A company that builds driving simulators for vehicle training schools needs a six-axis electric motion platform. It carries a closed cabin with a trainee and an instructor, and moves it in heave, surge, sway, roll, pitch and yaw. The schools' halls are dry and heated, with concrete floors and ordinary door steps, so the deck must park low. Drives and controls stand in a separate cabinet that the company already has.

A power cut must leave the cabin standing where it is. A failed drive must not drop it onto a hard stop. One drive unit must be exchangeable on site with the deck propped in place. All exposed metal structure is to be earthed to EN 60204-1.

| Item | Target or limit |
|---|---|
| Volume | 20 a year |
| Payload | 1,000 kg, centre of gravity up to 0.8 m above the deck |
| Heave | 220 mm from parked |
| Surge, sway | ±150 mm, each alone |
| Roll, pitch | ±12°, each alone |
| Yaw | ±15°, alone |
| Heave speed | 250 mm/s |
| Level acceleration | 0.5 g |
| Deck height, parked | 1,050 mm at most |
| Plan, parked, without cables | inside a circle of 2.4 m |
| Mass without cabinet | 900 kg at most |
| Life | 20,000 hours of motion |
| Supply | 3 × 380 V, 10.8 kW motor power |
| Floor | M16 anchors |
| Cabin | four M20 bolts: rear pair 994 mm apart, front pair 1,016 mm, rows 1,289 mm apart |
| Works cost without cabinet | 40,000 euros at most |

The designer's answer:

**From cabin to leg**

1. **Six telescopic legs carry the deck.** Cranks on gearboxes are the alternative. For 200 mm of travel a crank needs an arm of at least 100 mm, so a peak of 20 kN asks for 2 kN m from each gearbox. Six of those strain the cost aim, while a ball screw gives the force directly.

2. **The joint circles set height and travel.** The lower joints lie 728 mm out and 173 mm up, in pairs 176 mm apart. The upper ones lie 530 mm out, in pairs 200 mm apart, turned 60° from the lower pairs. A leg spans 495 mm in plan and measures 755 mm retracted, so it rises √(755² − 495²) = 570 mm and the deck parks at 923 mm.

3. **A stroke of 200 mm covers every motion.** Heave is √(955² − 495²) − 570 = 247 mm. From a neutral height 125 mm above parked, each of the other motions alone asks for leg lengths between 765 and 947 mm. The legs give 755 to 955 mm.

4. **Leg forces.** With about 200 kg of deck and joints, a parked leg carries on average 1,200 × 9.81 / (6 × 0.755) = 2.6 kN. At neutral height a level 0.5 g adds at most √(3.4² + 4.2²) = 5.4 kN, from thrust and from tipping with the cabin 50 mm off the axis, to 2.4 kN: 7.8 kN. The worst pose may reach about 12 kN, an estimate. I set 8 kN rated and 20 kN peak.

**A leg short enough to park low**

5. **The motor lies beside the barrel.** In line with the screw, its 203 mm would stretch the leg to 958 mm, and the deck would park at 1.17 m. A toothed belt, 8 mm pitch and 30 mm wide, joins the two shafts, 131.8 mm apart.

6. **Motor, belt and screw.** The supply allows 1.8 kW a leg. With 11.46 N m, 22 to 28 teeth and a 10 mm lead, thrust is 2π × 11.46 × 28/22 / 0.010 × 0.88 = 8.1 kN. At 1,910 rpm the leg runs at 250 mm/s.

7. **The screw is 32 × 10, rated 47.1 kN.** At a mean of 3 kN, times 1.5 for reversing, it lasts (47.1/4.5)³ × 10 km = 11,500 km, or 25,000 hours at half speed. Two steep taper roller bearings back to back hold it, preloaded by a precision nut.

8. **Holding and stopping.** The motor's 16 N m brake holds 16 × 28/22 × 2π / 0.010 = 12.8 kN without help from friction. Magnetic switches trip 2 mm past the stroke, 10 mm before the polyurethane buffers. The lower pair can be squeezed 22.5 mm before the ball nut meets the thrust bearing. A failed belt at full height brings it an estimated 730 J and 84 kN.

**Twelve joints that lean up to 65°**

9. **Each joint is a swivel with a crossing pin.** Plain spherical rod ends tilt far too little: the upper joints lean 5 to 65° from their swivel axes. The lower seats slope 20° inward, which brings the parked leg from 41° to 28° off its swivel axis. One swivel design serves all twelve places, so one set of jigs makes 240 a year. This serves the cost aim.

10. **The lug's shank is a critical section.** It is 40 mm thick with a 13 mm bore. At 20 kN and 65° it sees 707 N m / 6,210 mm³ + 7 = 121 MPa at its 4 mm radius, 39 mm from the pin, and 906 N m / 6,210 mm³ + 7 = 153 MPa at the upper bearing's edge, 50 mm from it. Radius and press fit may double these, so the lug is tempered 42CrMo4 with 650 MPa yield. Its fatigue strength and the 84 kN of a broken belt are still to be worked out.

**A base and deck without large machining**

11. **The base is a ring of three 15 mm plates and three welded pedestals.** A one-piece base would need machining over 2 m. Here each pedestal is bored by itself. Two dowels, one in a slot, fix it to one plate, and a third hinges it to the next. The ring closes as a triangle on three hinges, so no two pitches have to agree.

12. **The deck is 23 box tubes, 100 × 50 × 4, 1,560 × 1,300 mm.** A solid 20 mm plate of this size would weigh 318 kg; the tubes weigh about 130 kg, 14.5 m at 8.8 kg/m. Three finished pads are welded on last, and the measured joint centres go into the controller. This saves machining the whole frame. Sleeves keep the M20 cabin bolts from crushing the tubes. The deck's middle lies 50 mm behind the machine's axis.

**Making, at 20 machines a year**

- Base plates are laser-cut S235; seats, dowel holes and threads are machined, the seats after welding.
- Deck tubes are sawn and MIG-welded in a jig.
- Swivel housings, forks, rod parts and bearing seats are turned or milled from C45, lugs from 42CrMo4. Joint pins are case-hardened and ground.
- The barrel is an extruded 6063 profile with a 90 mm honed bore; piston and front cap are turned from 6061.
- No piece needs a mould or casting pattern; the barrel alone needs a profile die.
- Bought: motors with brake and absolute encoder, ball screws, bearings, belts, pulleys, seals, rod bushes, switches, plugs and lifting eyes.

**Cables and air**

- Each leg has a power cable with brake pair, an encoder cable and two switch leads. They lie in loose loops. Those of four legs gather in the open middle and leave over one base plate, whose long edges are bevelled; those of the two legs beside that plate run outside it.
- Each base plate and the deck has its own earth lead.
- A coiled hose vents the hollow rod into the barrel.

**Assembly**

1. Lay the plates, set the pedestals on, drive the dowels from above, bolt, and drill the floor through the base. Belt housings cover some anchor holes later.
2. Build the swivels with bearings, sleeves, seals and lock nuts.
3. Clamp piston, ball nut and rod foot together with six screws; fit strips, tip guide and rod.
4. Glue the lower buffers to the bearing seat, set the screw in it, preload it, slide the barrel on and close it with the front cap; fit rod end and rod fork.
5. Fit motor plate, yoke, belt and motor; tension the belt; close with housing and tail fork.
6. Bolt the swivels to pedestals and deck, pin the legs below, lower the deck and pin it above.
7. Grease, plug in, set switches and zero lengths, test brakes and stop with ballast.

**Service**

- With the deck propped, four plugs and two pins release a leg. Its belt is changed on the bench.
- The ball nut is greased through the barrel wall with the leg parked.

**Check against the brief**

| Target | Verdict |
|---|---|
| 20 a year | processes chosen for it; hours per machine to be worked out |
| Payload 1,000 kg | drives sized for it, 5.6 kN at most at rest against 8 kN rated; deck and welds to be calculated and tested |
| Heave 220 mm | met, 247 mm |
| Surge, sway ±150 mm | met, ±175 mm in the worse direction, from 112 mm above parked |
| Roll, pitch ±12° | met, legs 765 to 944 mm |
| Yaw ±15° | met, ±18.6°, from 112 mm above parked |
| Heave 250 mm/s | met, 292 mm/s at full height, the slower end |
| 0.5 g | 7.8 kN at neutral height; worst poses, some 12 kN against a peak of 20 kN, to be calculated with the drive's own inertia and tested |
| Parked height | met, 923 mm |
| Plan | met, a circle of 2.11 m about the machine's axis, set by the deck's rear corners |
| Mass | about 750 kg estimated; to be weighed |
| 20,000 hours | screw 25,000 by calculation; joints and belt to be tested |
| Supply | met, 6 × 1.8 = 10.8 kW |
| Floor, cabin bolts | met in size: 18 mm holes for M16; 22 mm holes for M20, 994 and 1,016 mm apart in rows 1,289 mm apart; pull on the anchors to be worked out |
| Power cut | brakes sized to hold, 12.8 kN against 5.6 kN at most at rest; to be tested |
| Failed drive | missed: a broken belt uses 21 of the two lower buffers' 22.5 mm; longer legs with three to be worked out and drop-tested |
| Unit exchange | provided for; to be tried on site |
| Earthing | leads provided for plates, deck and motors; rods and lugs, joined only through greased bearings, need bonding straps, not in the model yet; continuity to be tested |
| Cost | not costed; to be done before release |

**Weak spots, all still open**

- The only brake sits on the motor, so a broken belt leaves the buffers to catch the leg. They would use an estimated 21 of their 22.5 mm. With two people aboard that is too little: each leg needs a third lower buffer, which makes it 33 mm longer. Three would take some 243 J each and give about 26 mm together. They would also cut the force from 84 to about 59 kN, or from 42 to 30 kN on each needle bearing, which is rated 32.5 kN static. But the screw grows with the leg, and its tip would meet the rod end after 27.5 mm, so the rod needs more room above the tip as well. Parked height, motions, joint angles and cable loops then have to be worked out again. The model still has the shorter legs with two lower buffers each. Until the longer legs have passed a drop test with ballast, the platform is not released and nobody may ride on it.
- The rated 8 kN is no continuous duty: held all the time, it wears the screw out in (47.1/8)³ × 10 km = 2,000 km. The buyer must be asked whether the schools' driving keeps to a mean of 3 kN.
- In the extreme poses a rod fork passes a grease nipple by an estimated 2.8 mm. This gap must be worked out with tolerances, and the nipple sunk if they use it up.

design.py (build123d, millimetres) builds the pieces and their assembly, and ends with product, the parts list, where each made piece names the folder of its shop programs. Its other words: bodies: what moves as one, the first standing still; joins: how the copies of a body hold; joints: a tree, each at 0 in the pose drawn; stops: copies that meet at the end of a range; loops: pins that close a linkage; couples: gears, screws, belts and cables; cables: drawn only; order: each copy with the way it comes from, and how far; show: about six seconds of the product at work; stands: false if it is held, hung or bolted down; mounted: what a wall, door or bench holds; carries: the load of its use; yearly: how many are made in a year; spec: the ratings, loads, sizes and flows of such a product; drives: what moves each axis; tools: tool points with their payload; unit: two parts of one bought reducer or screw; tolerances: datums, sizes and fits that matter, by piece. Part 1 of 3:

FILE: design.py
"""Six-axis electric motion platform: six folded-back servo cylinders between a plate base and a tube deck."""

import math

from build123d import *


# ---------------------------------------------------------------- layout
PEDESTAL_ANGLES = (210, 330, 90)
PAD_ANGLES = (270, 30, 150)
DECK_ANGLE = -30  # the deck's length points at one pedestal
LOWER_HALF = 88  # half the spacing of a pair of lower joints
UPPER_R, UPPER_HALF = 530, 100
LEG_L = 755  # pin to pin, retracted
STROKE, SPARE = 200, 12  # working stroke; overtravel to each buffer
EDGE = 0.5  # broken edges
LEAD_IN = 1  # chamfer of bores, spigots and threads
FIT = 0.05  # play of a spigot in its bore
PRESS = 0.08  # interference of thrust washers
JOURNAL, TAIL_JOURNAL = 0.015, 0.008  # a journal is so much over the bore of a roller bearing (m5) or ball bearing (k5)
RING_PRESS, RING_FLOAT = 0.03, 0.02  # a housing is so much under a roller bearing (P7), or over a ball bearing that floats (G7)

# thread: pitch, clearance hole, counterbore and its depth
METRIC = {4: (0.7, 4.5, 8, 4.5), 5: (0.8, 5.5, 10, 5.5), 6: (1, 6.6, 11, 7), 8: (1.25, 9, 15, 9), 10: (1.5, 11, 17, 11), 14: (2, 15.5, 24, 15), 20: (2.5, 22, 33, 21)}
FINE = 1.5  # pitch of lock nuts, lids and rod threads
RELIEF_W, RELIEF_DEPTH = 4.15, 1.2  # their thread reliefs
# Every screw, set screw, lid and rod thread but the earth screws is set with medium thread-locking compound.

# ---------------------------------------------------------------- base
PLATE_T, PLATE_EDGE = 15, 2  # the two long edges, which the cables cross, are chamfered
PLATE_IN = 435  # centre to a link plate's inner edge
SEAM = 0.5  # half the gap between link plates under a pedestal
TOE_R, HEEL_R, PEDESTAL_W = 1005, 600, 350
ANCHOR_D, ANCHORS = 18, [(0, 545), (-515, 560), (515, 560), (-640, 602), (640, 602)]  # for M16 floor anchors; the floor is drilled through the base before the legs go on
FOOT_T, WEB_T, TOP_T = 15, 10, 15
FOOT_WINDOW, FOOT_WINDOW_R = (160, 290), 780  # clears the swivel cans and lets the torch in
FOOT_BOLT_RS, RIB_PITCH = (632, 968), 86
FOOT_BOLT_D, FOOT_BOLT_L, FOOT_WASHER, FOOT_SPRING = 14, 35, (15, 28, 2.5), (15.1, 24.1, 3)  # washers: bore, outside, thickness
EARTH_X, EARTH_IN, EARTH_TAP_DEPTH, EARTH_SPRING = 300, 13, 12, (8.8, 14.8, 2)  # M8 earth points at the inner edges of link plates and deck pads, left bare of paint
# A dowel in a round hole and one in a slot fix each pedestal to one plate, and a third hinges it to the next. The ring closes as a triangle on three hinges, so no two pitches
# have to agree. The dowels are driven from above once the pedestal stands in place
BASE_DOWEL_D, BASE_DOWEL_L, BASE_DOWEL_PLAY = 8, 30, 0.03
BASE_DOWELS, BASE_SLOT_AT, BASE_SLOT_L = [(935, 108), (935, -108)], (616, 108), 12
CROWN_Z, CROWN_R, RIDGE_R = 148, 887, 833
SEAT_TILT, RIDGE_BEND = 20, 30
SEAT_UP, SEAT_DOWN = 90, 95  # from the swivels up the slope to the ridge, and down to the seat's edge
EYE_R, EYE_BOSS = 861, (32, 60, 15)  # a boss under the crown takes the rest of the eye's thread
RIB_LAND = 3
SPOT_D, SPOT_DEPTH = 178, 1  # faced under each swivel after welding

# ---------------------------------------------------------------- swivel and pin joint, twelve alike
PIN_H = 60  # mounting face to pin
FLANGE_D, FLANGE_T, FLANGE_PCD, FLANGE_SINK = 170, 20, 140, 10
CAN_D, CAN_L, LID_T = 90, 78, 6
LID_THREAD, LID_SPIGOT, LID_POCKET = 72, 12, 60  # the lid screws into the can
LID_PIN_D, LID_PIN_DEPTH, LID_PIN_PITCH = 5, 4, 66  # two holes for a pin spanner
# Taper roller bearings: bore, outside, width, inner ring's and outer ring's width, raceway's small diameter and angle
B32008, B31305 = (40, 68, 19, 19, 14.5, 56.4, 14), (25, 62, 18.25, 17, 13, 44.1, 28.8)
SWIVEL_SEAL, SCREW_SEAL = (55, 72, 8), (40, 62, 7)  # shaft seals, each on a ground sleeve: bore, outside, width
SWIVEL_SEAL_SUNK = 0.5  # under the flange's face
SWIVEL_CONE_Z, SWIVEL_SPAN, SWIVEL_SHOULDER_D = 10, 34, 61  # the upper cone's back; the shoulder between the outer rings
SHANK_FILLET = 4
SWIVEL_NUT, SHANK_THREAD = (56, 12), 17  # the nut's outside and height
LUG_R, LUG_W = 32, 40
COLLAR_D, COLLAR_T, COLLAR_GAP = 76, 5, 1
PIN_D, PIN_L, PIN_PLAY = 25, 96, 0.03  # the pin slides into its lug, where a set screw in its groove holds it
# The lug has a nipple for each grease way. One leads to the pin's groove, along its bore and back through both needle bearings to the thrust faces;
# the other down the shank to the lid and back through both roller bearings. Each seal has a single lip, which faces outward and lifts to let the old grease out.
PIN_NIPPLE_Z, PIN_DUCT_L, SHANK_NIPPLE_Z, SHANK_BORE, NIPPLE_TAP_DEPTH = 51, 28, 34, 13, 8
PIN_BORE, PIN_GROOVE_D, PIN_GROOVE_W, DUCT_D = 10, 23, 9, 4
NEEDLE_OD, NEEDLE_L, PIN_SEAL_W, PIN_SEAL_SUNK, PIN_SEAL_LIP = 32, 20, 4, 0.2, 0.5  # HK2520 and its sealing ring G 25 x 32 x 4
WASHER_D, WASHER_PLAY, WASHER_LEAD = 43, 0.1, 1.5
WASHER_SUNK = 3  # each thrust washer is pressed into its lug
FORK_W, FORK_GAP, EAR_R, CROTCH, CROTCH_R = 100, 48, 32, 38, 10
FLARE, FLARE_L = 2, 10  # lead-in of a fork's mouth
PIN_CAP_D, PIN_CAP_T, PIN_CAP_SPIGOT, PIN_CAP_PCD = 54, 10, 1.5, 43

# ---------------------------------------------------------------- cylinder: z along the leg from the lower pin, the motor toward -y
TAIL_Z, TAIL_FLANGE, TAIL_SPIGOT = 62, (120, 110), 2
HOUSING_Z, MOTOR_PLATE_Z, SEAT_Z, BARREL_Z, CAP_Z, CAP_TOP_Z = 75, 127, 143, 180, 574, 605
HOUSING_W, HOUSING_NOSE, HOUSING_TAIL, HOUSING_CORNER = 130, 62, 201, 2
HOUSING_FLOOR, POCKET_W, POCKET_NOSE, POCKET_TAIL, POCKET_R = 10, 104, 36, 175, 15
ISLAND, ISLAND_R = (48, 18), 8  # carries two long bolts between the belt's runs
PULLEY_ROOM_D = 79
WINDOW, WINDOW_Y, WINDOW_R = (72, 100), -118, 12  # in the housing's floor: the belt is seen and its tension measured here
COVER, COVER_T, COVER_R, COVER_PITCH = (100, 116), 2, 7, (86, 84)
LONG_BOLT_X = 15
HOUSING_SCREWS = [(-25, -193), (25, -193)]
PLATE_SCREWS = [(-47, 0), (47, 0)]
DOWEL_D, DOWEL_L, DOWEL_PRESS, DOWELS = 6, 20, 0.02, [(58.5, 40), (-58.5, -55)]
# Both dowels are pressed into the motor plate. The first locates the housing in a reamed hole; the second clocks it in a slot that points at the first, so their pitches needn't agree.
DOWEL_SLOT_L, DOWEL_SLOT_PLAY, DOWEL_SLOT_DEPTH = 8, 0.04, 12
DOWEL_SLOT_BAND = 0.02  # the slot's width is held to so much each way
BARREL_W, BARREL_CORNER, PORT_PITCH = 110, 10, 89  # ISO 15552 size 100 screw pattern
BORE_D = 90
SLOT_Y, SLOT_MOUTH, SLOT_W, SLOT_LIP, SLOT_DEPTH = 17, 4.5, 6.5, 2, 6
FLUTE_AT, FLUTE_R = 36, 1.5
SWITCH_L, SWITCH_SCREW_AT, SWITCH_SENSE_AT = 35, 30, 8
ENTRY_Z, ENTRY_L, ENTRY_W, ENTRY_DEPTH = 215, 44, 7, 3.5  # here a slot's lips are cut away, and its switch lifts out
BREATHER_ZS, PORT_Z, ELBOW_Y = (204, 543), 552, 6
SEAT_PILOT_D, SEAT_PILOT_L, SEAT_SPIGOT, CAP_SPIGOT, SPIGOT_PLAY = 75, 4, 10, 8, 0.1
RING_CORD, RING_GROOVE_D, RING_GROOVE_W, RING_AT = 2.5, 86, 3.3, 4  # O-rings on both spigots
# Polyurethane buffers, 95 Shore A. One takes 110 J in 6 mm (40 kN), 260 J in 9 mm (62 kN) and 400 J in 10.8 mm (94 kN), and has room to bulge so far.
# A runaway at top speed, 70 J with the peak force behind it, squeezes the upper one 8.7 mm (59 kN, half the ball screw's static rating) and the lower pair 17 mm (55 kN).
# If a belt or brake fails at full height under the rated load, 730 J reach the lower pair: 21 mm of the 22.5 that are free, and 84 kN.
BUFFER_D, BUFFER_BORE, BUFFER_T, LOWER_BUFFERS = 78, 56, 30, 2
STOP_RING_D, STOP_RING_T = 88, 3  # under, between and over the lower buffers; the bore guides them
BOSS_D, BOSS_H = 70, 6
BUSH_D, BUSH_L, BUSH_SHOULDER, WIPER_D, WIPER_H = 55, 30, 2, 60, 7  # seats of a PTFE-lined bush to ISO 3547, which needs no grease, and of the wiper
ROD_D, ROD_PLAY = 50, 0.08  # f7 once chromed
ROD_BORE = 38  # honed, for the tip guide
ROD_FOOT_T, ROD_FOOT_BORE = 10, 34  # the rod's foot stands on the ball nut's flange
NECK_L, ROD_THREAD, ROD_PILOT_D, ROD_PILOT_L = 32, 42, 43, 10  # the rod screws over the foot's neck
PLUG_THREAD, PLUG_L, STUD_THREAD, STUD_PITCH, STUD_L = 40, 35, 27, 2, 32
ROD_COLLAR, ROD_FLATS, ROD_FORK_L = 14, 46, 70
VENT_BORE, VENT_D = 8, 5  # along the rod end, and across to its elbow
# The piston is a sleeve round the ball nut, which hangs from its flange and dips into the lower buffers. Six screws clamp piston, flange and rod foot together.
PISTON_D, COLLAR_BORE, PISTON_BORE = 89, 81, 54
NUT_SCREW_L, NUT_SINK_D, NUT_SINK = 40, 14, 12.5
STRIP_D, STRIP_W, STRIP_ATS, STRIP_PLAY = 86.9, 6, (1.5, 30.5, 45.5), 0.1
MAGNET_D, MAGNET_W, MAGNET_AT = 82, 20, 9
# With the leg parked, a nipple behind the encoder meets a groove round the piston, however the rod is twisted.
# The upper two strips close the groove, and a duct leads from it to the port in the rim of the ball nut's flange.
GREASE_GROOVE_D, GREASE_GROOVE_W, GREASE_AT, NUT_PORT_ANGLE = 85, 6, 38, 22.5

# ball screw 32 x 10 with a DIN 69051 flanged nut
SCREW_D, SCREW_LEAD, SCREW_THREAD_L = 32, 10, 390
NUT_D, NUT_L, NUT_FLANGE_D, NUT_FLANGE_T, NUT_FLATS, NUT_PCD, NUT_ANGLES = 50, 90, 80, 12, 62, 65, (0, 45, 135, 180, 225, 315)
THRUST_Z, THRUST_SPAN, SEAT_SHOULDER_D, SPACER_L = 148, 5, 54, 10  # the lower cone's back; the shoulder between the outer rings; the seal's sleeve
# A precision nut, outside and height, preloads the thrust bearings and takes the screw's pull. It bears 130 kN, and the pull at the lower buffers is 84 kN at most.
SCREW_NUT = (44, 20)
TIP_D, GUIDE_L, GUIDE_PLAY, CLIP_D, CLIP_T = 20, 12, 0.4, 19, 1.2
B6902 = (15, 28, 7)

# belt drive HTD 8M; only the screw's pulley has flanges
BELT_PITCH, BELT_W, BELT_TEETH, PULLEY_TEETH, MOTOR_TEETH = 8, 30, 58, 28, 22
BELT_BACK, BELT_LAND, BELT_TOOTH = 1.7, 0.7, [(1, 3.2), (1.9, 2.6), (2.35, 1.5), (2.55, 0)]
PULLEY_Z, PULLEY_L, PULLEY_FLANGE_D, PULLEY_FLANGE_T = 87, 38, 75, 2
PULLEY_RECESS_D, PULLEY_RECESS = 48, 8  # the screw's pulley reaches over the lock nut
KEY_W, KEY_L, KEY_SUNK = 6, 28, 3.5  # DIN 6885 A
TENSION = 3  # the motor slides so far each way
# The motor's screws go into a yoke under its plate; a screw in the plate's end draws the yoke back, tensions the belt and keeps it so.
YOKE_T, YOKE_ARM_W, YOKE_BAR_W, YOKE_BAR_Y, YOKE_PLAY, TENSION_SINK_D = 10, 18, 14, -41, 0.5, 9

# servo motor, 130 flange: pilot 110, four holes on 145, shaft 22
MOTOR_W, MOTOR_FLANGE_T, MOTOR_L, MOTOR_SHIELD = 130, 15, 160, 14
MOTOR_PILOT_D, MOTOR_PILOT_L, MOTOR_PCD, SHAFT_D, SHAFT_L = 110, 5, 145, 22, 55
MOTOR_NOTCH, MOTOR_GROOVES = 42, (-34, -26, 26, 34)
ENCODER_D, ENCODER_TOP = 88, 203
ENCODER_STEPS = [(104, 4), (96, 9)]  # diameter and height of the two rings at the cap's foot
ENCODER_FLUTES, ENCODER_FLUTE_W, ENCODER_FLUTE_DEPTH = range(-45, 226, 18), 7, 1.5
SHIELD_SCREW_PCD, SHIELD_SCREW, SOCKET_SCREW = 114, (7, 3), (5, 2)  # heads: diameter, height
BLANK_Z, BLANK_HEAD, BLANK_SHANK = 87, (12, 1.5), (8, 6)  # a blanking plug in each flank: diameters and lengths
ROTOR_D, ROTOR_ZS = 70, (25, 120)
POWER_PLUG = (36, 90, 78, 100)  # diameter, height on the motor, socket's mouth from the motor's axis, length
ENCODER_PLUG = (30, 183, 60, 85)

# ---------------------------------------------------------------- deck: x along its length
TUBE_W, TUBE_H, TUBE_WALL, TUBE_R = 50, 100, 4, 5
DECK_L, DECK_W, DECK_SHIFT = 1560, 1300, -50
TUBE_VENT_D = 4  # lets the air out during welding
PAD_IN, PAD_OUT = 425, 640  # centre to the tubes that carry each pad
DIAGONAL_AT, REAR_BRACE_AT, FRONT_BRACE_AT, REAR_STRUT_AT, FRONT_STRUT_AT = 450, 780, 735, 275, 445
CABIN_D, REAR_CABIN_Y, FRONT_CABIN_Y = 22, 497, 508  # for M20 cabin bolts
SLEEVE_D = 32  # a welded sleeve keeps each cabin bolt from crushing its tube
PAD_T, PAD_W, PAD_NOSE_W, PAD_CUT = 20, 400, 310, 60
PAD_PLAY = 0.2  # of a swivel's can in its pad, which is bored before it is welded on

# cabinet plugs: heavy-duty hoods, size 10 B, lying on the floor
HOOD, HOOD_R, HOOD_ASIDE, HOOD_PITCH, GLAND_D, GLAND_L = (72, 73, 43), 1250, -260, 80, 36, 30
EARTH_END_R, EARTH_END_ASIDE, EARTH_END_PITCH = 1050, -680, 25  # where the earth leads' cabinet ends lie
POWER_D, ENCODER_CABLE_D, LEAD_D, EARTH_D = 12, 8, 3.5, 5
COUPLING_D, COUPLING_L, COUPLING_THREAD, COUPLING_REACH = 10, 30, 8, 6  # each half of a switch lead's M8 coupling
MARKER_L, MARKER_W, MARKER_T = 28, 14, 1  # the flag on each switch lead
MARKER_X, MARKER_ATS = 71, [(-94, 310, -1), (-33, 400, 1)]  # beside the leg: y, z, and the lead's fall there
WRAP_D = 24

# ---------------------------------------------------------------- sizes that follow
TILT = math.radians(SEAT_TILT)
FOOT_Z = PLATE_T + FOOT_T
EARTH_AT, PAD_EARTH_AT = (EARTH_X, PLATE_IN + EARTH_IN), (PAD_IN - UPPER_R + EARTH_IN, 0)
SEAT_POINT = (RIDGE_R - SEAT_UP * math.cos(TILT), CROWN_Z - SEAT_UP * math.sin(TILT))
FOOT_BOLTS = [(r, k * RIB_PITCH) for r in FOOT_BOLT_RS for k in (-1.5, -0.5, 0.5, 1.5)]
FLANGE_ANGLES = range(30, 360, 60)
PIN_CAP_ANGLES = range(45, 360, 90)
CUP_ZS = (SWIVEL_CONE_Z - B32008[2], SWIVEL_CONE_Z - B32008[2] - SWIVEL_SPAN)
SWIVEL_BEARING_ZS = (CUP_ZS[0] + B32008[2] / 2, CUP_ZS[1] - B32008[2] / 2)
SWIVEL_SEAT_D, THRUST_SEAT_D, NEEDLE_SEAT_D, TAIL_SEAT_D = B32008[1] - RING_PRESS, B31305[1] - RING_PRESS, NEEDLE_OD - RING_PRESS, B6902[1] + RING_FLOAT
SWIVEL_SEAL_Z = FLANGE_T - SWIVEL_SEAL_SUNK - SWIVEL_SEAL[2]
SWIVEL_NUT_Z = CUP_ZS[1] - B32008[2] - SWIVEL_NUT[1]
SHANK_END_Z = SWIVEL_NUT_Z - 2.5
COLLAR_Z = FLANGE_T + COLLAR_GAP
LUG_FOOT_Z, SWIVEL_SLEEVE_L = COLLAR_Z + COLLAR_T, COLLAR_Z - SWIVEL_CONE_Z
WASHER_T = (FORK_GAP - LUG_W) / 2 - WASHER_PLAY + WASHER_SUNK
PORTS = [(i * PORT_PITCH / 2, j * PORT_PITCH / 2) for i in (-1, 1) for j in (-1, 1)]
LONG_BOLTS = [(i * LONG_BOLT_X, j * PORT_PITCH / 2) for i in (-1, 1) for j in (-1, 1)]
DOWEL_HOLE_AT, DOWEL_SLOT_AT = DOWELS
DOWEL_SLOT_W = DOWEL_D + DOWEL_SLOT_PLAY
DOWEL_SLOT_ANGLE = math.degrees(math.atan2(DOWEL_HOLE_AT[1] - DOWEL_SLOT_AT[1], DOWEL_HOLE_AT[0] - DOWEL_SLOT_AT[0]))
COVER_SCREWS = [(i * COVER_PITCH[0] / 2, WINDOW_Y + j * COVER_PITCH[1] / 2) for i in (-1, 1) for j in (-1, 1)]
PITCH_R, MOTOR_PITCH_R = (teeth * BELT_PITCH / (2 * math.pi) for teeth in (PULLEY_TEETH, MOTOR_TEETH))
BELT_FREE = (BELT_TEETH - (PULLEY_TEETH + MOTOR_TEETH) / 2) * BELT_PITCH
CENTRES = (BELT_FREE + math.sqrt(BELT_FREE ** 2 - 8 * (PITCH_R - MOTOR_PITCH_R) ** 2)) / 4
BELT_LEAN = math.asin((PITCH_R - MOTOR_PITCH_R) / CENTRES)
BELT_Z = PULLEY_Z + PULLEY_L / 2
SCREW_KEY_Z, SCREW_STEP_Z = BELT_Z - PULLEY_RECESS / 2, PULLEY_Z + PULLEY_L - PULLEY_RECESS
MOTOR_BOLTS = [(i * MOTOR_PCD / 8 ** 0.5, j * MOTOR_PCD / 8 ** 0.5) for i in (-1, 1) for j in (-1, 1)]
THRUST_CUP_ZS = (THRUST_Z + B31305[2], THRUST_Z + B31305[2] + THRUST_SPAN)
SCREW_SHOULDER_Z = THRUST_CUP_ZS[1] + B31305[2]
SCREW_TOP_Z = SCREW_SHOULDER_Z + SCREW_THREAD_L
SCREW_NUT_Z = THRUST_Z - SPACER_L - SCREW_NUT[1]
STOP_RING_ZS = [BARREL_Z + SEAT_SPIGOT + k * (STOP_RING_T + BUFFER_T) for k in range(LOWER_BUFFERS + 1)]
PISTON_Z = STOP_RING_ZS[-1] + STOP_RING_T + SPARE
ROD_Z = CAP_Z - CAP_SPIGOT - BUFFER_T - SPARE - STROKE
PISTON_L = ROD_Z - PISTON_Z
NUT_SEAT = PISTON_L - ROD_FOOT_T - NUT_FLANGE_T
ROD_END_Z = LEG_L - ROD_FORK_L - ROD_COLLAR
ROD_L = ROD_END_Z - ROD_Z
# Each switch slides in its slot, and is open while the magnet lies under its sensing point: from 2 past the stroke, which is 10 before the buffer, to 22 past it.
# From top speed the drive stops the leg in 5.5. The cabinet latches the trip and drops the brakes, until it is reset by hand.
TRIP = 2
SWITCHES = [(BARREL_W / 2, side * SLOT_Y, PISTON_Z + MAGNET_AT + reach - SWITCH_SENSE_AT) for side, reach in ((-1, -TRIP), (1, MAGNET_W + STROKE + TRIP))]
FOOT_SET_AT, PLUG_SET_AT = ROD_PILOT_L / 2 + 1, ROD_L - PLUG_L / 2 - 1
LOW, HIGH = (Align.CENTER, Align.CENTER, Align.MIN), (Align.CENTER, Align.CENTER, Align.MAX)


def polar(r, angle, left=0):
    """The point r out along the angle, and so far to the left of that line."""
    c, s = math.cos(math.radians(angle)), math.sin(math.radians(angle))
    return r * c - left * s, r * s + left * c


def bevelled(points):
    """An outline in which a third number chamfers its corner."""
    out = []
    for before, (x, y, *cut), after in zip([points[-1], *points], points, [*points[1:], points[0]]):
        for other in (before, after) if cut else ():
            share = cut[0] / math.dist((x, y), other[:2])
            out.append((x + (other[0] - x) * share, y + (other[1] - y) * share))
        out += [] if cut else [(x, y)]
    return out


def outline(points):
    """A sketch in XY through the corners."""
    return Face(Wire.make_polygon(bevelled(points)))


def half_section(points):
    """A sketch in XZ through (radius, z) corners, to revolve."""
    return Face(Wire.make_polygon([(r, 0, z) for r, z in bevelled(points)]))


def ring_section(bore, outside, length, edge=EDGE):
    return [(bore / 2, 0, edge), (outside / 2, 0, edge), (outside / 2, length, edge), (bore / 2, length, edge)]


def facing(point, way):
    """A place on a face that looks this way."""
    return Plane(point, z_dir=way).location


def on_seat(along, up=0):
    """Radius and height of a point on a pedestal's slope."""
    return SEAT_POINT[0] + along * math.cos(TILT) - up * math.sin(TILT), SEAT_POINT[1] + along * math.sin(TILT) + up * math.cos(TILT)


def tapped(size, depth):
    """A blind tapped hole under the origin: the thread at its major diameter, then the rest of the tap drill."""
    pitch = METRIC[size][0]
    core = round(size - pitch, 1) / 2
    return Solid.revolve(half_section([(0, 0), (size / 2, 0), (size / 2, -depth), (core, -depth), (core, -depth - 2 * pitch), (0, -depth - 2 * pitch - 0.6 * core)]), 360, Axis.Z)


# ================================================================ base
PLATE_JOG = (PLATE_IN - HEEL_R / 2) / math.sin(math.radians(60))
LINK_HALF = [polar(HEEL_R, 30, PLATE_JOG), polar(HEEL_R, 30, SEAM), polar(TOE_R, 30, SEAM), polar(TOE_R, 30, PEDESTAL_W / 2)]
LINK_TAPS = [(side * polar(r, 30, s)[0], polar(r, 30, s)[1]) for side in (-1, 1) for r, s in FOOT_BOLTS if s > 0]
LINK_DOWELS = [polar(r, 30 if s > 0 else 150, s) for r, s in (*BASE_DOWELS, BASE_SLOT_AT)]
SEAT_EDGE, SEAT_EDGE_UNDER = on_seat(-SEAT_DOWN), on_seat(-SEAT_DOWN, -TOP_T)
HEEL_TOP = (HEEL_R, CROWN_Z - (RIDGE_R - HEEL_R) * math.tan(TILT))
RIDGE_UNDER = (RIDGE_R + TOP_T * math.tan(TILT / 2), CROWN_Z - TOP_T)
SEAT_TAPS = [(polar(FLANGE_PCD / 2, a)[0], side * LOWER_HALF + polar(FLANGE_PCD / 2, a)[1]) for side in (-1, 1) for a in FLANGE_ANGLES]
EYE_SEAT = Pos(SEAT_UP, 0, 0) * Rot(0, SEAT_TILT, 0) * Pos(EYE_R - RIDGE_R, 0, 0)


def make_link_plate():
    with BuildPart() as plate:
        extrude(outline([*LINK_HALF, *[(-x, y) for x, y in LINK_HALF[::-1]]]), PLATE_T, dir=(0, 0, 1))
        chamfer(plate.edges().filter_by(Axis.X).group_by(Axis.Z)[-1].sort_by(Axis.Y)[-1], PLATE_EDGE)
        with BuildSketch(Plane.YZ):  # the inner edge's bevel stops square at the corners
            with Locations((PLATE_IN, PLATE_T)):
                RegularPolygon(PLATE_EDGE, 4)
        extrude(amount=LINK_HALF[0][0], both=True, mode=Mode.SUBTRACT)
        with Locations(*[(x, y, PLATE_T) for x, y in LINK_DOWELS]):
            CounterSinkHole((BASE_DOWEL_D - DOWEL_PRESS) / 2, BASE_DOWEL_D / 2 + EDGE, counter_sink_angle=90)
        with Locations(*ANCHORS):
            Hole(ANCHOR_D / 2)
        with Locations(*LINK_TAPS):
            Hole(FOOT_BOLT_D / 2)
        with Locations(EARTH_AT):
            Hole(8 / 2)
    return plate.part


def make_pedestal_foot():
    with BuildPart() as foot:
        with BuildSketch():
            with Locations(((TOE_R + HEEL_R) / 2, 0)):
                Rectangle(TOE_R - HEEL_R, PEDESTAL_W - 2 * WEB_T)
            with Locations((FOOT_WINDOW_R, 0)):
                RectangleRounded(*FOOT_WINDOW, 20, mode=Mode.SUBTRACT)
            with Locations(*FOOT_BOLTS):
                Circle(METRIC[FOOT_BOLT_D][1] / 2, mode=Mode.SUBTRACT)
        extrude(amount=FOOT_T)
        with BuildSketch():
            with Locations(*BASE_DOWELS):
                Circle((BASE_DOWEL_D + BASE_DOWEL_PLAY) / 2)
            with Locations(BASE_SLOT_AT):
                SlotOverall(BASE_SLOT_L, BASE_DOWEL_D + FIT)
        extrude(amount=FOOT_T, mode=Mode.SUBTRACT)
        chamfer(foot.edges(Select.LAST).group_by(Axis.Z)[-1], EDGE)
    return foot.part


def make_pedestal_cheek():
    with BuildPart() as cheek:
        with BuildSketch() as side:
            Polygon((HEEL_R, PLATE_T), (TOE_R, PLATE_T), (TOE_R, FOOT_Z + RIB_LAND), (CROWN_R + RIB_LAND, CROWN_Z), (CROWN_R, CROWN_Z), (CROWN_R, CROWN_Z - TOP_T),
                    RIDGE_UNDER, SEAT_EDGE_UNDER, SEAT_EDGE, HEEL_TOP, align=None)
            fillet(side.vertices().sort_by_distance(RIDGE_UNDER)[0], RIDGE_BEND)
        extrude(amount=WEB_T)
    return cheek.part


def make_outer_wall():
    with BuildPart() as wall:
        Box(PEDESTAL_W - 2 * WEB_T, CROWN_Z - TOP_T - FOOT_Z, WEB_T, align=(Align.CENTER, Align.MIN, Align.MIN))
    return wall.part


def make_inner_wall():
    with BuildPart() as wall:
        Box(PEDESTAL_W - 2 * WEB_T, SEAT_EDGE_UNDER[1] - FOOT_Z, WEB_T, align=(Align.CENTER, Align.MIN, Align.MIN))
    return wall.part


def make_outer_rib():
    with BuildPart() as rib:
        extrude(outline([(CROWN_R, FOOT_Z), (TOE_R, FOOT_Z), (TOE_R, FOOT_Z + RIB_LAND), (CROWN_R + RIB_LAND, CROWN_Z), (CROWN_R, CROWN_Z)]), WEB_T, dir=(0, 0, 1))
    return rib.part


def make_inner_rib():
    with BuildPart() as rib:
        extrude(outline([(HEEL_R, FOOT_Z), (SEAT_EDGE_UNDER[0], FOOT_Z), SEAT_EDGE_UNDER, SEAT_EDGE, HEEL_TOP]), WEB_T, dir=(0, 0, 1))
    return rib.part


def make_pedestal_top():
    """The sloping seat lies in XY; the level crown is bent down from it."""
    with BuildPart() as top:
        with BuildSketch(Plane.XZ) as side:
            crown = [(SEAT_UP + x, z) for x, z in (polar(CROWN_R - RIDGE_R, -SEAT_TILT, -TOP_T), polar(CROWN_R - RIDGE_R, -SEAT_TILT))]
            under = (SEAT_UP - TOP_T * math.tan(TILT / 2), -TOP_T)
            Polygon((-SEAT_DOWN, 0), (-SEAT_DOWN, -TOP_T), under, *crown, (SEAT_UP, 0), align=None)
            fillet(side.vertices().sort_by_distance(under)[0], RIDGE_BEND)
            fillet(side.vertices().sort_by_distance((SEAT_UP, 0))[0], RIDGE_BEND + TOP_T)
        extrude(amount=PEDESTAL_W / 2, both=True)
        with Locations((0, -LOWER_HALF, -SPOT_DEPTH), (0, LOWER_HALF, -SPOT_DEPTH)):
            Cylinder(SPOT_D / 2, TOP_T, align=LOW, mode=Mode.SUBTRACT)
            CounterSinkHole(CAN_D / 2, CAN_D / 2 + LEAD_IN, counter_sink_angle=90)
        with Locations(*SEAT_TAPS):
            Hole(10 / 2)
        with Locations(EYE_SEAT):
            Hole(20 / 2, TOP_T + 1)
    return top.part


def make_eye_boss():
    with BuildPart() as boss:
        Box(*EYE_BOSS, align=LOW)
        Hole(20 / 2)
    return boss.part


# ================================================================ swivel and pin joint
LID_CORE_R, LID_THREAD_Z = (LID_THREAD - 1.08 * FINE) / 2, LID_SPIGOT + 2 - CAN_L
SWIVEL_HOUSING = [(SWIVEL_SEAL[1] / 2, FLANGE_T, LEAD_IN), (FLANGE_D / 2, FLANGE_T, LEAD_IN), (FLANGE_D / 2, 0, EDGE), ((CAN_D - FIT) / 2, 0), ((CAN_D - FIT) / 2, -CAN_L, LEAD_IN),
                  (LID_THREAD / 2, -CAN_L, EDGE), (LID_THREAD / 2, LID_THREAD_Z), (LID_CORE_R, LID_THREAD_Z), (LID_CORE_R, LID_THREAD_Z + 2 * FINE), (SWIVEL_SEAT_D / 2, LID_THREAD_Z + 2 * FINE + 2),
                  (SWIVEL_SEAT_D / 2, CUP_ZS[1]), (SWIVEL_SHOULDER_D / 2, CUP_ZS[1]), (SWIVEL_SHOULDER_D / 2, CUP_ZS[0]), (SWIVEL_SEAT_D / 2, CUP_ZS[0]),
                  (SWIVEL_SEAT_D / 2, SWIVEL_SEAL_Z, EDGE), (SWIVEL_SEAL[1] / 2, SWIVEL_SEAL_Z)]
SWIVEL_LID = [(0, -LID_T), (CAN_D / 2 - 1, -LID_T, LEAD_IN), (CAN_D / 2 - 1, 0, EDGE), (LID_THREAD / 2 - RELIEF_DEPTH, 0), (LID_THREAD / 2 - RELIEF_DEPTH, RELIEF_W), (LID_THREAD / 2, RELIEF_W),
              (LID_THREAD / 2, LID_SPIGOT, LEAD_IN), (LID_POCKET / 2, LID_SPIGOT), (LID_POCKET / 2, 0), (0, 0)]
LID_PINS = [(side * LID_PIN_PITCH / 2, 0) for side in (-1, 1)]
SHANK_R = (B32008[0] + JOURNAL) / 2
LUG_BLANK = [(0, SHANK_END_Z), (B32008[0] / 2, SHANK_END_Z, LEAD_IN), (B32008[0] / 2, SHANK_END_Z + SHANK_THREAD), (SHANK_R, SHANK_END_Z + SHANK_THREAD + 1), (SHANK_R, COLLAR_Z),
             (COLLAR_D / 2, COLLAR_Z, EDGE), (COLLAR_D / 2, LUG_FOOT_Z, EDGE), (LUG_R, LUG_FOOT_Z), (LUG_R, PIN_H), (0, PIN_H)]
SWIVEL_SLEEVE = [((B32008[0] + FIT) / 2, 0, EDGE), (SWIVEL_SEAL[0] / 2, 0, EDGE), (SWIVEL_SEAL[0] / 2, SWIVEL_SLEEVE_L, LEAD_IN), ((B32008[0] + FIT) / 2, SWIVEL_SLEEVE_L, SHANK_FILLET)]
SHANK_BORE_Z = SHANK_NIPPLE_Z + DUCT_D
LUG_EYE = [(0, 0), (WASHER_D / 2 + EDGE, 0), (WASHER_D / 2, -EDGE), (WASHER_D / 2, -WASHER_SUNK), ((PIN_D + PIN_PLAY) / 2, -WASHER_SUNK, EDGE), ((PIN_D + PIN_PLAY) / 2, -LUG_W / 2), (0, -LUG_W / 2)]
JOINT_PIN = [(PIN_BORE / 2, -PIN_L / 2), (PIN_D / 2, -PIN_L / 2, LEAD_IN), (PIN_D / 2, -PIN_GROOVE_W / 2), (PIN_GROOVE_D / 2, -PIN_GROOVE_W / 2),
             (PIN_GROOVE_D / 2, PIN_GROOVE_W / 2), (PIN_D / 2, PIN_GROOVE_W / 2), (PIN_D / 2, PIN_L / 2, LEAD_IN), (PIN_BORE / 2, PIN_L / 2)]
THRUST_WASHER = [(PIN_D / 2 + 0.1, 0, EDGE), ((WASHER_D + PRESS) / 2, 0, EDGE), ((WASHER_D + PRESS) / 2, WASHER_T, WASHER_LEAD), (PIN_D / 2 + 0.1, WASHER_T, LEAD_IN)]
PIN_CAP = [(0, -PIN_CAP_SPIGOT), (NEEDLE_OD / 2 - 0.1, -PIN_CAP_SPIGOT, EDGE), (NEEDLE_OD / 2 - 0.1, 0), (PIN_CAP_D / 2, 0), (PIN_CAP_D / 2, PIN_CAP_T, LEAD_IN), (0, PIN_CAP_T)]
PIN_CAP_HOLES = [polar(PIN_CAP_PCD / 2, a) for a in PIN_CAP_ANGLES]
FLANGE_HOLES = [polar(FLANGE_PCD / 2, a) for a in FLANGE_ANGLES]
CAP_TAP_DEPTH = 9
LUG_NIPPLES = [(facing((0, -LUG_R, z), (0, -1, 0)), duct) for z, duct in ((SHANK_NIPPLE_Z, LUG_R), (PIN_NIPPLE_Z, PIN_DUCT_L))]


def make_swivel_housing():
    with BuildPart() as housing:
        revolve(half_section(SWIVEL_HOUSING), Axis.Z)
        with Locations(*[(x, y, FLANGE_T) for x, y in FLANGE_HOLES]):
            CounterBoreHole(METRIC[10][1] / 2, METRIC[10][2] / 2, FLANGE_SINK, FLANGE_T)
    return housing.part


def make_swivel_lid():
    with BuildPart() as lid:
        revolve(half_section(SWIVEL_LID), Axis.Z)
        with Locations(*[facing((x, y, -LID_T), (0, 0, -1)) for x, y in LID_PINS]):
            Hole(LID_PIN_D / 2, LID_PIN_DEPTH)
    return lid.part


def make_swivel_lug():
    with BuildPart() as lug:
        revolve(half_section(LUG_BLANK), Axis.Z)
        fillet(lug.edges().sort_by_distance((0, SHANK_R, COLLAR_Z))[0], SHANK_FILLET)
        with Locations((0, 0, PIN_H)):
            Sphere(LUG_R, arc_size1=0, align=LOW)
        with Locations(*[(side * (LUG_W / 2 + LUG_R / 2), 0, LUG_FOOT_Z) for side in (-1, 1)]):
            Box(LUG_R, COLLAR_D, PIN_H + LUG_R, align=LOW, mode=Mode.SUBTRACT)
        with Locations(*[facing((side * LUG_W / 2, 0, PIN_H), (side, 0, 0)) for side in (-1, 1)]):
            add(Solid.revolve(half_section(LUG_EYE), 360, Axis.Z), mode=Mode.SUBTRACT)
        with Locations(facing((0, LUG_R, PIN_H), (0, 1, 0))):
            Hole(8 / 2, LUG_R)
        with Locations(facing((0, 0, SHANK_END_Z), (0, 0, -1))):
            Hole(SHANK_BORE / 2, SHANK_BORE_Z - SHANK_END_Z)
        for place, duct in LUG_NIPPLES:
            with Locations(place):
                Hole(6 / 2, NIPPLE_TAP_DEPTH)
                Hole(5 / 2, duct)
    return lug.part


def make_swivel_sleeve():
    with BuildPart() as sleeve:
        revolve(half_section(SWIVEL_SLEEVE), Axis.Z)
    return sleeve.part


def make_joint_pin():
    with BuildPart() as pin:
        revolve(half_section(JOINT_PIN), Axis.Z)
        with Locations(facing((PIN_D / 2, 0, 0), (1, 0, 0))):
            Hole(DUCT_D / 2)
    return pin.part


def make_thrust_washer():
    with BuildPart() as washer:
        revolve(half_section(THRUST_WASHER), Axis.Z)
    return washer.part


def make_pin_cap():
    with BuildPart() as cap:
        revolve(half_section(PIN_CAP), Axis.Z)
        with Locations(*[(x, y, PIN_CAP_T) for x, y in PIN_CAP_HOLES]):
            CounterBoreHole(METRIC[4][1] / 2, METRIC[4][2] / 2, METRIC[4][3], PIN_CAP_T)
    return cap.part


def fork(length):
    """Two ears about the pin, which lies along x; the back is at z = length."""
    with BuildPart() as ears:
        with BuildSketch(Plane.YZ):
            Circle(EAR_R)
            Rectangle(2 * EAR_R, length, align=(Align.CENTER, Align.MIN))
        extrude(amount=FORK_W / 2, both=True)
        with BuildSketch(Plane.XZ):
            with Locations((0, CROTCH)):
                RectangleRounded(FORK_GAP, 4 * EAR_R, CROTCH_R, align=(Align.CENTER, Align.MAX))
            with Locations((0, -EAR_R)):
                Trapezoid(FORK_GAP + 2 * FLARE, FLARE_L, math.degrees(math.atan2(FLARE_L, FLARE)), align=(Align.CENTER, Align.MIN))
        extrude(amount=EAR_R, both=True, mode=Mode.SUBTRACT)
        for side in (-1, 1):
            with Locations(facing((side * FORK_W / 2, 0, 0), (side, 0, 0))):
                CounterSinkHole(NEEDLE_SEAT_D / 2, NEEDLE_OD / 2 + EDGE, FORK_W / 2, 90)
                with Locations(*PIN_CAP_HOLES):
                    add(tapped(4, CAP_TAP_DEPTH), mode=Mode.SUBTRACT)
    return ears.part


def make_tail_fork():
    with BuildPart() as tail:
        add(fork(TAIL_Z))
        with BuildSketch(Plane.XY.offset(TAIL_Z)):
            RectangleRounded(*TAIL_FLANGE, HOUSING_CORNER)
            with Locations(*LONG_BOLTS):
                Circle(METRIC[10][1] / 2, mode=Mode.SUBTRACT)
        extrude(amount=HOUSING_Z - TAIL_Z)
        with Locations((0, 0, HOUSING_Z)):
            Cylinder((TAIL_SEAT_D - FIT) / 2, TAIL_SPIGOT, align=LOW)
        chamfer(tail.edges().group_by(Axis.Z)[-1], EDGE)
    return tail.part


FORK_SET_Z = (ROD_FORK_L + CROTCH) / 2


def make_rod_fork():
    with BuildPart() as head:
        add(fork(ROD_FORK_L))
        with Locations((0, 0, ROD_FORK_L)):
            Hole(STUD_THREAD / 2, ROD_FORK_L - CROTCH)
        with Locations(facing((0, EAR_R, FORK_SET_Z), (0, 1, 0))):
            Hole(8 / 2, EAR_R)
    return head.part


# ================================================================ cylinder
SPIGOT_R = (BORE_D - SPIGOT_PLAY) / 2
SEAT_L, CAP_L = BARREL_Z - SEAT_Z, CAP_TOP_Z - CAP_Z
LONG_TAP_DEPTH, PLATE_TAP_DEPTH, PORT_TAP_DEPTH = 22, 14, 25
BLOCK_R = BARREL_W * 0.75  # beyond the corners of seat and cap


def ring_groove(z, way):
    """Corners of the O-ring groove about z, in the order of rising (1) or falling (-1) z."""
    return [(SPIGOT_R, z - way * RING_GROOVE_W / 2), (RING_GROOVE_D / 2, z - way * RING_GROOVE_W / 2), (RING_GROOVE_D / 2, z + way * RING_GROOVE_W / 2), (SPIGOT_R, z + way * RING_GROOVE_W / 2)]


BEARING_SEAT = [(THRUST_SEAT_D / 2, -SEAT_PILOT_L, LEAD_IN), ((SEAT_PILOT_D - FIT) / 2, -SEAT_PILOT_L, LEAD_IN), ((SEAT_PILOT_D - FIT) / 2, 0), (BLOCK_R, 0), (BLOCK_R, SEAT_L), (SPIGOT_R, SEAT_L),
                *ring_groove(SEAT_L + RING_AT, 1), (SPIGOT_R, SEAT_L + SEAT_SPIGOT, LEAD_IN), (THRUST_SEAT_D / 2, SEAT_L + SEAT_SPIGOT, LEAD_IN), (THRUST_SEAT_D / 2, THRUST_CUP_ZS[1] - SEAT_Z),
                (SEAT_SHOULDER_D / 2, THRUST_CUP_ZS[1] - SEAT_Z), (SEAT_SHOULDER_D / 2, THRUST_CUP_ZS[0] - SEAT_Z), (THRUST_SEAT_D / 2, THRUST_CUP_ZS[0] - SEAT_Z)]
BUSH_TOP = CAP_L + BOSS_H - WIPER_H - BUSH_SHOULDER
FRONT_CAP = [(BUSH_D / 2, -CAP_SPIGOT, EDGE), (SPIGOT_R, -CAP_SPIGOT, LEAD_IN), *ring_groove(-RING_AT, 1), (SPIGOT_R, 0), (BLOCK_R, 0), (BLOCK_R, CAP_L), (BOSS_D / 2, CAP_L), (BOSS_D / 2, CAP_L + BOSS_H, LEAD_IN),
             (WIPER_D / 2, CAP_L + BOSS_H, EDGE), (WIPER_D / 2, CAP_L + BOSS_H - WIPER_H), (ROD_D / 2 + 1, CAP_L + BOSS_H - WIPER_H), (ROD_D / 2 + 1, BUSH_TOP), (BUSH_D / 2, BUSH_TOP)]
SEAL_SLEEVE = ring_section(B31305[0] + FIT, SCREW_SEAL[0], SPACER_L, LEAD_IN)
TIP_GUIDE = ring_section(TIP_D + FIT, ROD_BORE - GUIDE_PLAY, GUIDE_L, LEAD_IN)
PISTON_GROOVES = sorted([*[(z, z + STRIP_W, STRIP_D / 2) for z in STRIP_ATS], (MAGNET_AT, MAGNET_AT + MAGNET_W, MAGNET_D / 2), (GREASE_AT, GREASE_AT + GREASE_GROOVE_W, GREASE_GROOVE_D / 2)])
PISTON = [(PISTON_BORE / 2, 0, EDGE), (PISTON_D / 2, 0, EDGE), *[p for a, b, r in PISTON_GROOVES for p in ((PISTON_D / 2, a), (r, a), (r, b), (PISTON_D / 2, b))], (PISTON_D / 2, PISTON_L, EDGE),
          (COLLAR_BORE / 2, PISTON_L, EDGE), (COLLAR_BORE / 2, NUT_SEAT), (NUT_D / 2, NUT_SEAT, LEAD_IN), (NUT_D / 2, NUT_SINK), (PISTON_BORE / 2, NUT_SINK)]
NECK_RELIEF = (ROD_PILOT_L, ROD_PILOT_L + RELIEF_W)
ROD_FOOT = [(ROD_FOOT_BORE / 2, -ROD_FOOT_T, EDGE), ((COLLAR_BORE - FIT) / 2, -ROD_FOOT_T, EDGE), ((COLLAR_BORE - FIT) / 2, 0, EDGE), ((ROD_PILOT_D - FIT) / 2, 0), ((ROD_PILOT_D - FIT) / 2, NECK_RELIEF[0]),
            *[(ROD_THREAD / 2 - RELIEF_DEPTH, z) for z in NECK_RELIEF], (ROD_THREAD / 2, NECK_RELIEF[1]), (ROD_THREAD / 2, NECK_L, LEAD_IN), (ROD_FOOT_BORE / 2, NECK_L, EDGE)]
NUT_HOLES = [polar(NUT_PCD / 2, a) for a in NUT_ANGLES]
DUCT_WAY, DUCT_AT = (*polar(1, NUT_PORT_ANGLE), 0), GREASE_AT + DUCT_D / 2
ROD_R, ROD_THREAD_END = (ROD_D - ROD_PLAY) / 2, NECK_L + 3
ROD_CORE_R = (ROD_THREAD - 1.08 * FINE) / 2

ROD = [(ROD_PILOT_D / 2, 0, EDGE), (ROD_R, 0, EDGE), (ROD_R, ROD_L, LEAD_IN), (PLUG_THREAD / 2, ROD_L, EDGE), (PLUG_THREAD / 2, ROD_L - PLUG_L - 3), (ROD_BORE / 2, ROD_L - PLUG_L - 3),
       (ROD_BORE / 2, ROD_THREAD_END + 7), (ROD_CORE_R, ROD_THREAD_END + 4), (ROD_CORE_R, ROD_THREAD_END), (ROD_THREAD / 2, ROD_THREAD_END),
       (ROD_THREAD / 2, ROD_PILOT_L + 1), (ROD_PILOT_D / 2, ROD_PILOT_L + 1)]
VENT_TOP = ROD_COLLAR / 2 + VENT_D
ROD_END = [(VENT_BORE / 2, -PLUG_L), (PLUG_THREAD / 2, -PLUG_L, LEAD_IN), (PLUG_THREAD / 2, -RELIEF_W), (PLUG_THREAD / 2 - RELIEF_DEPTH, -RELIEF_W), (PLUG_THREAD / 2 - RELIEF_DEPTH, 0), (ROD_R, 0, EDGE), (ROD_R, ROD_COLLAR, EDGE),
           (STUD_THREAD / 2 - 1.5, ROD_COLLAR), (STUD_THREAD / 2 - 1.5, ROD_COLLAR + RELIEF_W), (STUD_THREAD / 2, ROD_COLLAR + RELIEF_W), (STUD_THREAD / 2, ROD_COLLAR + STUD_L, 1.5), (0, ROD_COLLAR + STUD_L),
           (0, VENT_TOP + 0.3 * VENT_BORE), (VENT_BORE / 2, VENT_TOP)]
ELBOW_TAP_DEPTH = 9
YOKE_SPAN, TENSION_Z = MOTOR_PCD / 2 ** 0.5, YOKE_PLAY + YOKE_T / 2


def housing_outline():
    with BuildSketch() as plan:
        with Locations((0, (HOUSING_NOSE - HOUSING_TAIL) / 2)):
            RectangleRounded(HOUSING_W, HOUSING_NOSE + HOUSING_TAIL, HOUSING_CORNER)
    return plan.sketch


def make_belt_housing():
    height = MOTOR_PLATE_Z - HOUSING_Z
    with BuildPart() as housing:
        extrude(housing_outline(), height)
        with BuildSketch(Plane.XY.offset(height)):
            with Locations((0, (POCKET_NOSE - POCKET_TAIL) / 2)):
                RectangleRounded(POCKET_W, POCKET_NOSE + POCKET_TAIL, POCKET_R)
            with Locations((0, -PORT_PITCH / 2)):
                RectangleRounded(*ISLAND, ISLAND_R, mode=Mode.SUBTRACT)
            Circle(PULLEY_ROOM_D / 2)
        extrude(amount=HOUSING_FLOOR - height, mode=Mode.SUBTRACT)
        with BuildSketch():
            with Locations((0, WINDOW_Y)):
                RectangleRounded(*WINDOW, WINDOW_R)
        extrude(amount=HOUSING_FLOOR, mode=Mode.SUBTRACT)
        with Locations(*COVER_SCREWS):
            Hole(4 / 2)
        with Locations(*LONG_BOLTS):
            Hole(METRIC[10][1] / 2)
        with Locations((*DOWEL_HOLE_AT, height)):
            Hole(DOWEL_D / 2, DOWEL_L / 2 + 3)
        with BuildSketch(Plane.XY.offset(height)):
            with Locations(DOWEL_SLOT_AT):
                SlotOverall(DOWEL_SLOT_L, DOWEL_SLOT_W, DOWEL_SLOT_ANGLE)
        extrude(amount=-DOWEL_SLOT_DEPTH, mode=Mode.SUBTRACT)
        chamfer(housing.edges(Select.LAST).group_by(Axis.Z)[-1], EDGE)
        with Locations(Rot(180, 0, 0), Pos(0, 0, HOUSING_FLOOR)):
            CounterSinkHole(TAIL_SEAT_D / 2, B6902[1] / 2 + EDGE, HOUSING_FLOOR / 2, 90)
        with Locations(*[Pos(x, y) * Rot(180, 0, 0) for x, y in HOUSING_SCREWS]):
            CounterBoreHole(METRIC[6][1] / 2, METRIC[6][2] / 2, METRIC[6][3])
    return housing.part


def make_belt_cover():
    with BuildPart() as cover:
        with BuildSketch():
            with Locations((0, WINDOW_Y)):
                RectangleRounded(*COVER, COVER_R)
            with Locations(*COVER_SCREWS):
                Circle(METRIC[4][1] / 2, mode=Mode.SUBTRACT)
        extrude(amount=COVER_T)
    return cover.part


def make_motor_yoke():
    """Its origin lies on the motor's axis."""
    with BuildPart() as yoke:
        with BuildSketch():
            with GridLocations(YOKE_SPAN, 0, 2, 1):
                SlotCenterToCenter(YOKE_SPAN, YOKE_ARM_W, 90)
            with Locations((0, YOKE_BAR_Y)):
                Rectangle(YOKE_SPAN, YOKE_BAR_W)
        extrude(amount=YOKE_T)
        with Locations(*MOTOR_BOLTS):
            Hole(8 / 2)
        with Locations(facing((0, YOKE_BAR_Y, YOKE_T / 2), (0, -1, 0))):
            Hole(5 / 2)
    return yoke.part


def make_motor_plate():
    height = SEAT_Z - MOTOR_PLATE_Z
    slots = [(x, y - CENTRES) for x, y in MOTOR_BOLTS]
    with BuildPart() as plate:
        extrude(housing_outline(), height)
        with BuildSketch():
            with Locations((0, -CENTRES)):
                SlotCenterToCenter(2 * TENSION, MOTOR_PILOT_D + 0.2, 90)
            with Locations(*slots):
                SlotCenterToCenter(2 * TENSION, METRIC[8][1], 90)
        extrude(amount=height, mode=Mode.SUBTRACT)
        with BuildSketch():  # the yoke slides here
            with Locations((-YOKE_SPAN / 2, -CENTRES), (YOKE_SPAN / 2, -CENTRES)):
                SlotCenterToCenter(YOKE_SPAN + 2 * TENSION, YOKE_ARM_W + 2 * YOKE_PLAY, 90)
            with Locations((0, YOKE_BAR_Y - CENTRES)):
                Rectangle(YOKE_SPAN, YOKE_BAR_W + 2 * TENSION)
        extrude(amount=YOKE_T + YOKE_PLAY, mode=Mode.SUBTRACT)
        with Locations(facing((0, -HOUSING_TAIL, TENSION_Z), (0, -1, 0))):
            CounterBoreHole(METRIC[5][1] / 2, TENSION_SINK_D / 2, METRIC[5][3], HOUSING_TAIL - CENTRES)
        with Locations((0, 0, height)):
            CounterSinkHole(SEAT_PILOT_D / 2, SEAT_PILOT_D / 2 + EDGE, counter_sink_angle=90)
        for points, size in ((LONG_BOLTS, METRIC[10][1]), (DOWELS, DOWEL_D - DOWEL_PRESS), (HOUSING_SCREWS, 6)):
            with Locations(*points):
                Hole(size / 2)
        with Locations(*[Pos(x, y) * Rot(180, 0, 0) for x, y in PLATE_SCREWS]):
            CounterBoreHole(METRIC[6][1] / 2, METRIC[6][2] / 2, METRIC[6][3])
    return plate.part


def make_bearing_seat():
    with BuildPart() as seat:
        revolve(half_section(BEARING_SEAT), Axis.Z)
        with BuildSketch():
            RectangleRounded(BARREL_W, BARREL_W, BARREL_CORNER)
        extrude(amount=2 * SEAT_L, both=True, mode=Mode.INTERSECT)
        with Locations(Rot(180, 0, 0)):
            with Locations(*PORTS):
                CounterBoreHole(METRIC[10][1] / 2, METRIC[10][2] / 2, METRIC[10][3])
            with Locations(*LONG_BOLTS):
                add(tapped(10, LONG_TAP_DEPTH), mode=Mode.SUBTRACT)
            with Locations(*PLATE_SCREWS):
                add(tapped(6, PLATE_TAP_DEPTH), mode=Mode.SUBTRACT)
    return seat.part


def barrel_section():
    with BuildSketch() as section:
        RectangleRounded(BARREL_W, BARREL_W, BARREL_CORNER)
        Circle(BORE_D / 2, mode=Mode.SUBTRACT)
        with Locations(*PORTS):
            Circle((10 - METRIC[10][0]) / 2, mode=Mode.SUBTRACT)
        with PolarLocations(BARREL_W / 2, 4), Locations((0, -FLUTE_AT), (0, FLUTE_AT)):
            Circle(FLUTE_R, mode=Mode.SUBTRACT)
        with PolarLocations(BARREL_W / 2, 2), Locations((0, -SLOT_Y), (0, SLOT_Y)):
            Rectangle(2 * SLOT_DEPTH - 2, SLOT_MOUTH, mode=Mode.SUBTRACT)
            with Locations((-(SLOT_DEPTH + SLOT_LIP) / 2, 0)):
                RectangleRounded(SLOT_DEPTH - SLOT_LIP, SLOT_W, 0.8, mode=Mode.SUBTRACT)
    return section.sketch


# Two breathers, the vent hose's elbow, a nipple that greases the bore for the guide strips, and one for the ball nut, whose spent grease runs down to the thrust bearings.
# piece, thread, pitch, place on the wall, the way it looks, the way an angled one points
BARREL_PORTS = [*[("Breather", 10, 1, (-BARREL_W / 2, 0, z - BARREL_Z), (-1, 0, 0), (0, 0, 1)) for z in BREATHER_ZS],
                ("Hose elbow", 6, 1, (BARREL_W / 2, ELBOW_Y, PORT_Z - BARREL_Z), (1, 0, 0), (0, 0, 1)),
                ("Grease nipple", 6, 1, (0, -BARREL_W / 2, PORT_Z - BARREL_Z), (0, -1, 0), (0, 0, 1)),
                ("Nut nipple", 6, 1, (0, -BARREL_W / 2, PISTON_Z + GREASE_AT + GREASE_GROOVE_W - BARREL_Z), (0, -1, 0), (-1, 0, 0))]


def make_barrel():
    with BuildPart() as barrel:
        extrude(barrel_section(), CAP_Z - BARREL_Z)
        with Locations(Rot(180, 0, 0), Pos(0, 0, CAP_Z - BARREL_Z)):
            CounterSinkHole(BORE_D / 2, BORE_D / 2 + LEAD_IN, 2 * LEAD_IN, 90)
            with Locations(*PORTS):
                Hole(10 / 2, PORT_TAP_DEPTH)
        with BuildSketch(Plane.YZ.offset(BARREL_W / 2)):
            with Locations(*[(y, ENTRY_Z - BARREL_Z) for _, y, _ in SWITCHES]):
                SlotOverall(ENTRY_L, ENTRY_W, 90)
        extrude(amount=-ENTRY_DEPTH, mode=Mode.SUBTRACT)
        for _, size, _, point, way, _ in BARREL_PORTS:
            with Locations(facing(point, way)):
                Hole(size / 2, BARREL_W / 4)
    return barrel.part


def make_front_cap():
    with BuildPart() as cap:
        revolve(half_section(FRONT_CAP), Axis.Z)
        with BuildSketch():
            RectangleRounded(BARREL_W, BARREL_W, BARREL_CORNER)
        extrude(amount=2 * CAP_L, both=True, mode=Mode.INTERSECT)
        with Locations(*[(x, y, CAP_L) for x, y in PORTS]):
            CounterBoreHole(METRIC[10][1] / 2, METRIC[10][2] / 2, METRIC[10][3])
    return cap.part


def turned(section):
    with BuildPart() as piece:
        revolve(half_section(section), Axis.Z)
    return piece.part


def make_seal_sleeve():
    return turned(SEAL_SLEEVE)


def make_tip_guide():
    return turned(TIP_GUIDE)


def make_buffer():
    with BuildPart() as buffer:
        Cylinder(BUFFER_D / 2, BUFFER_T, align=LOW)
        Hole(BUFFER_BORE / 2)
    return buffer.part


def make_stop_ring():
    with BuildPart() as ring:
        Cylinder(STOP_RING_D / 2, STOP_RING_T, align=LOW)
        Hole(BUFFER_BORE / 2)
    return ring.part


def make_piston():
    with BuildPart() as piston:
        revolve(half_section(PISTON), Axis.Z)
        with Locations(*[Pos(x, y) * Rot(180, 0, 0) for x, y in NUT_HOLES]):
            CounterBoreHole(METRIC[8][1] / 2, NUT_SINK_D / 2, NUT_SINK, NUT_SEAT)
        with Locations(facing((0, 0, DUCT_AT), DUCT_WAY)):
            Cylinder(DUCT_D / 2, PISTON_D / 2, align=LOW, mode=Mode.SUBTRACT)
    return piston.part


def make_rod_foot():
    """The rod stands on z = 0."""
    with BuildPart() as foot:
        revolve(half_section(ROD_FOOT), Axis.Z)
        with Locations(*NUT_HOLES):
            Hole(8 / 2, ROD_FOOT_T)
    return foot.part


def make_rod():
    with BuildPart() as rod:
        revolve(half_section(ROD), Axis.Z)
        with Locations(*[facing((-ROD_D / 2, 0, z), (-1, 0, 0)) for z in (FOOT_SET_AT, PLUG_SET_AT)]):
            Hole(5 / 2, ROD_D / 2)
    return rod.part


def make_rod_end():
    with BuildPart() as end:
        revolve(half_section(ROD_END), Axis.Z)
        Box(2 * ROD_D, ROD_FLATS, 4 * ROD_D, mode=Mode.INTERSECT)
        with Locations(facing((0, -ROD_FLATS / 2, ROD_COLLAR / 2), (0, -1, 0))):
            Hole(6 / 2, ELBOW_TAP_DEPTH)
            Hole(VENT_D / 2, ROD_FLATS / 2)
    return end.part


# ================================================================ deck
# A line is (the direction square to it, its distance from the machine's axis). A tube lies on one line and ends on two others.
def beside(line, side):
    """The outer (1) or inner (-1) face of the tube on this line."""
    return line[0], line[1] + side * TUBE_W / 2


def crossing(a, b):
    (ax, ay), (bx, by) = polar(1, a[0]), polar(1, b[0])
    return (a[1] * by - b[1] * ay) / (ax * by - ay * bx), (ax * b[1] - bx * a[1]) / (ax * by - ay * bx)


def mitre_line(a, b):
    """The joint of two rails at a corner."""
    angle = (a[0] + b[0]) / 2 + 90
    return angle, sum(p * q for p, q in zip(crossing(a, b), polar(1, angle)))


FRONT, REAR, SIDE = (0, (DECK_L - TUBE_W) / 2 + DECK_SHIFT), (180, (DECK_L - TUBE_W) / 2 - DECK_SHIFT), (90, (DECK_W - TUBE_W) / 2)
OTHER_SIDE, SPINE, DIAGONAL, OTHER_DIAGONAL = (-90, SIDE[1]), (90, 0), (120, DIAGONAL_AT), (240, DIAGONAL_AT)
CHORD, CROSS_BAR, REAR_BRACE, FRONT_BRACE, FRONT_STRUT = (60, PAD_IN), (180, PAD_IN), (120, REAR_BRACE_AT), (60, FRONT_BRACE_AT), (0, FRONT_STRUT_AT)
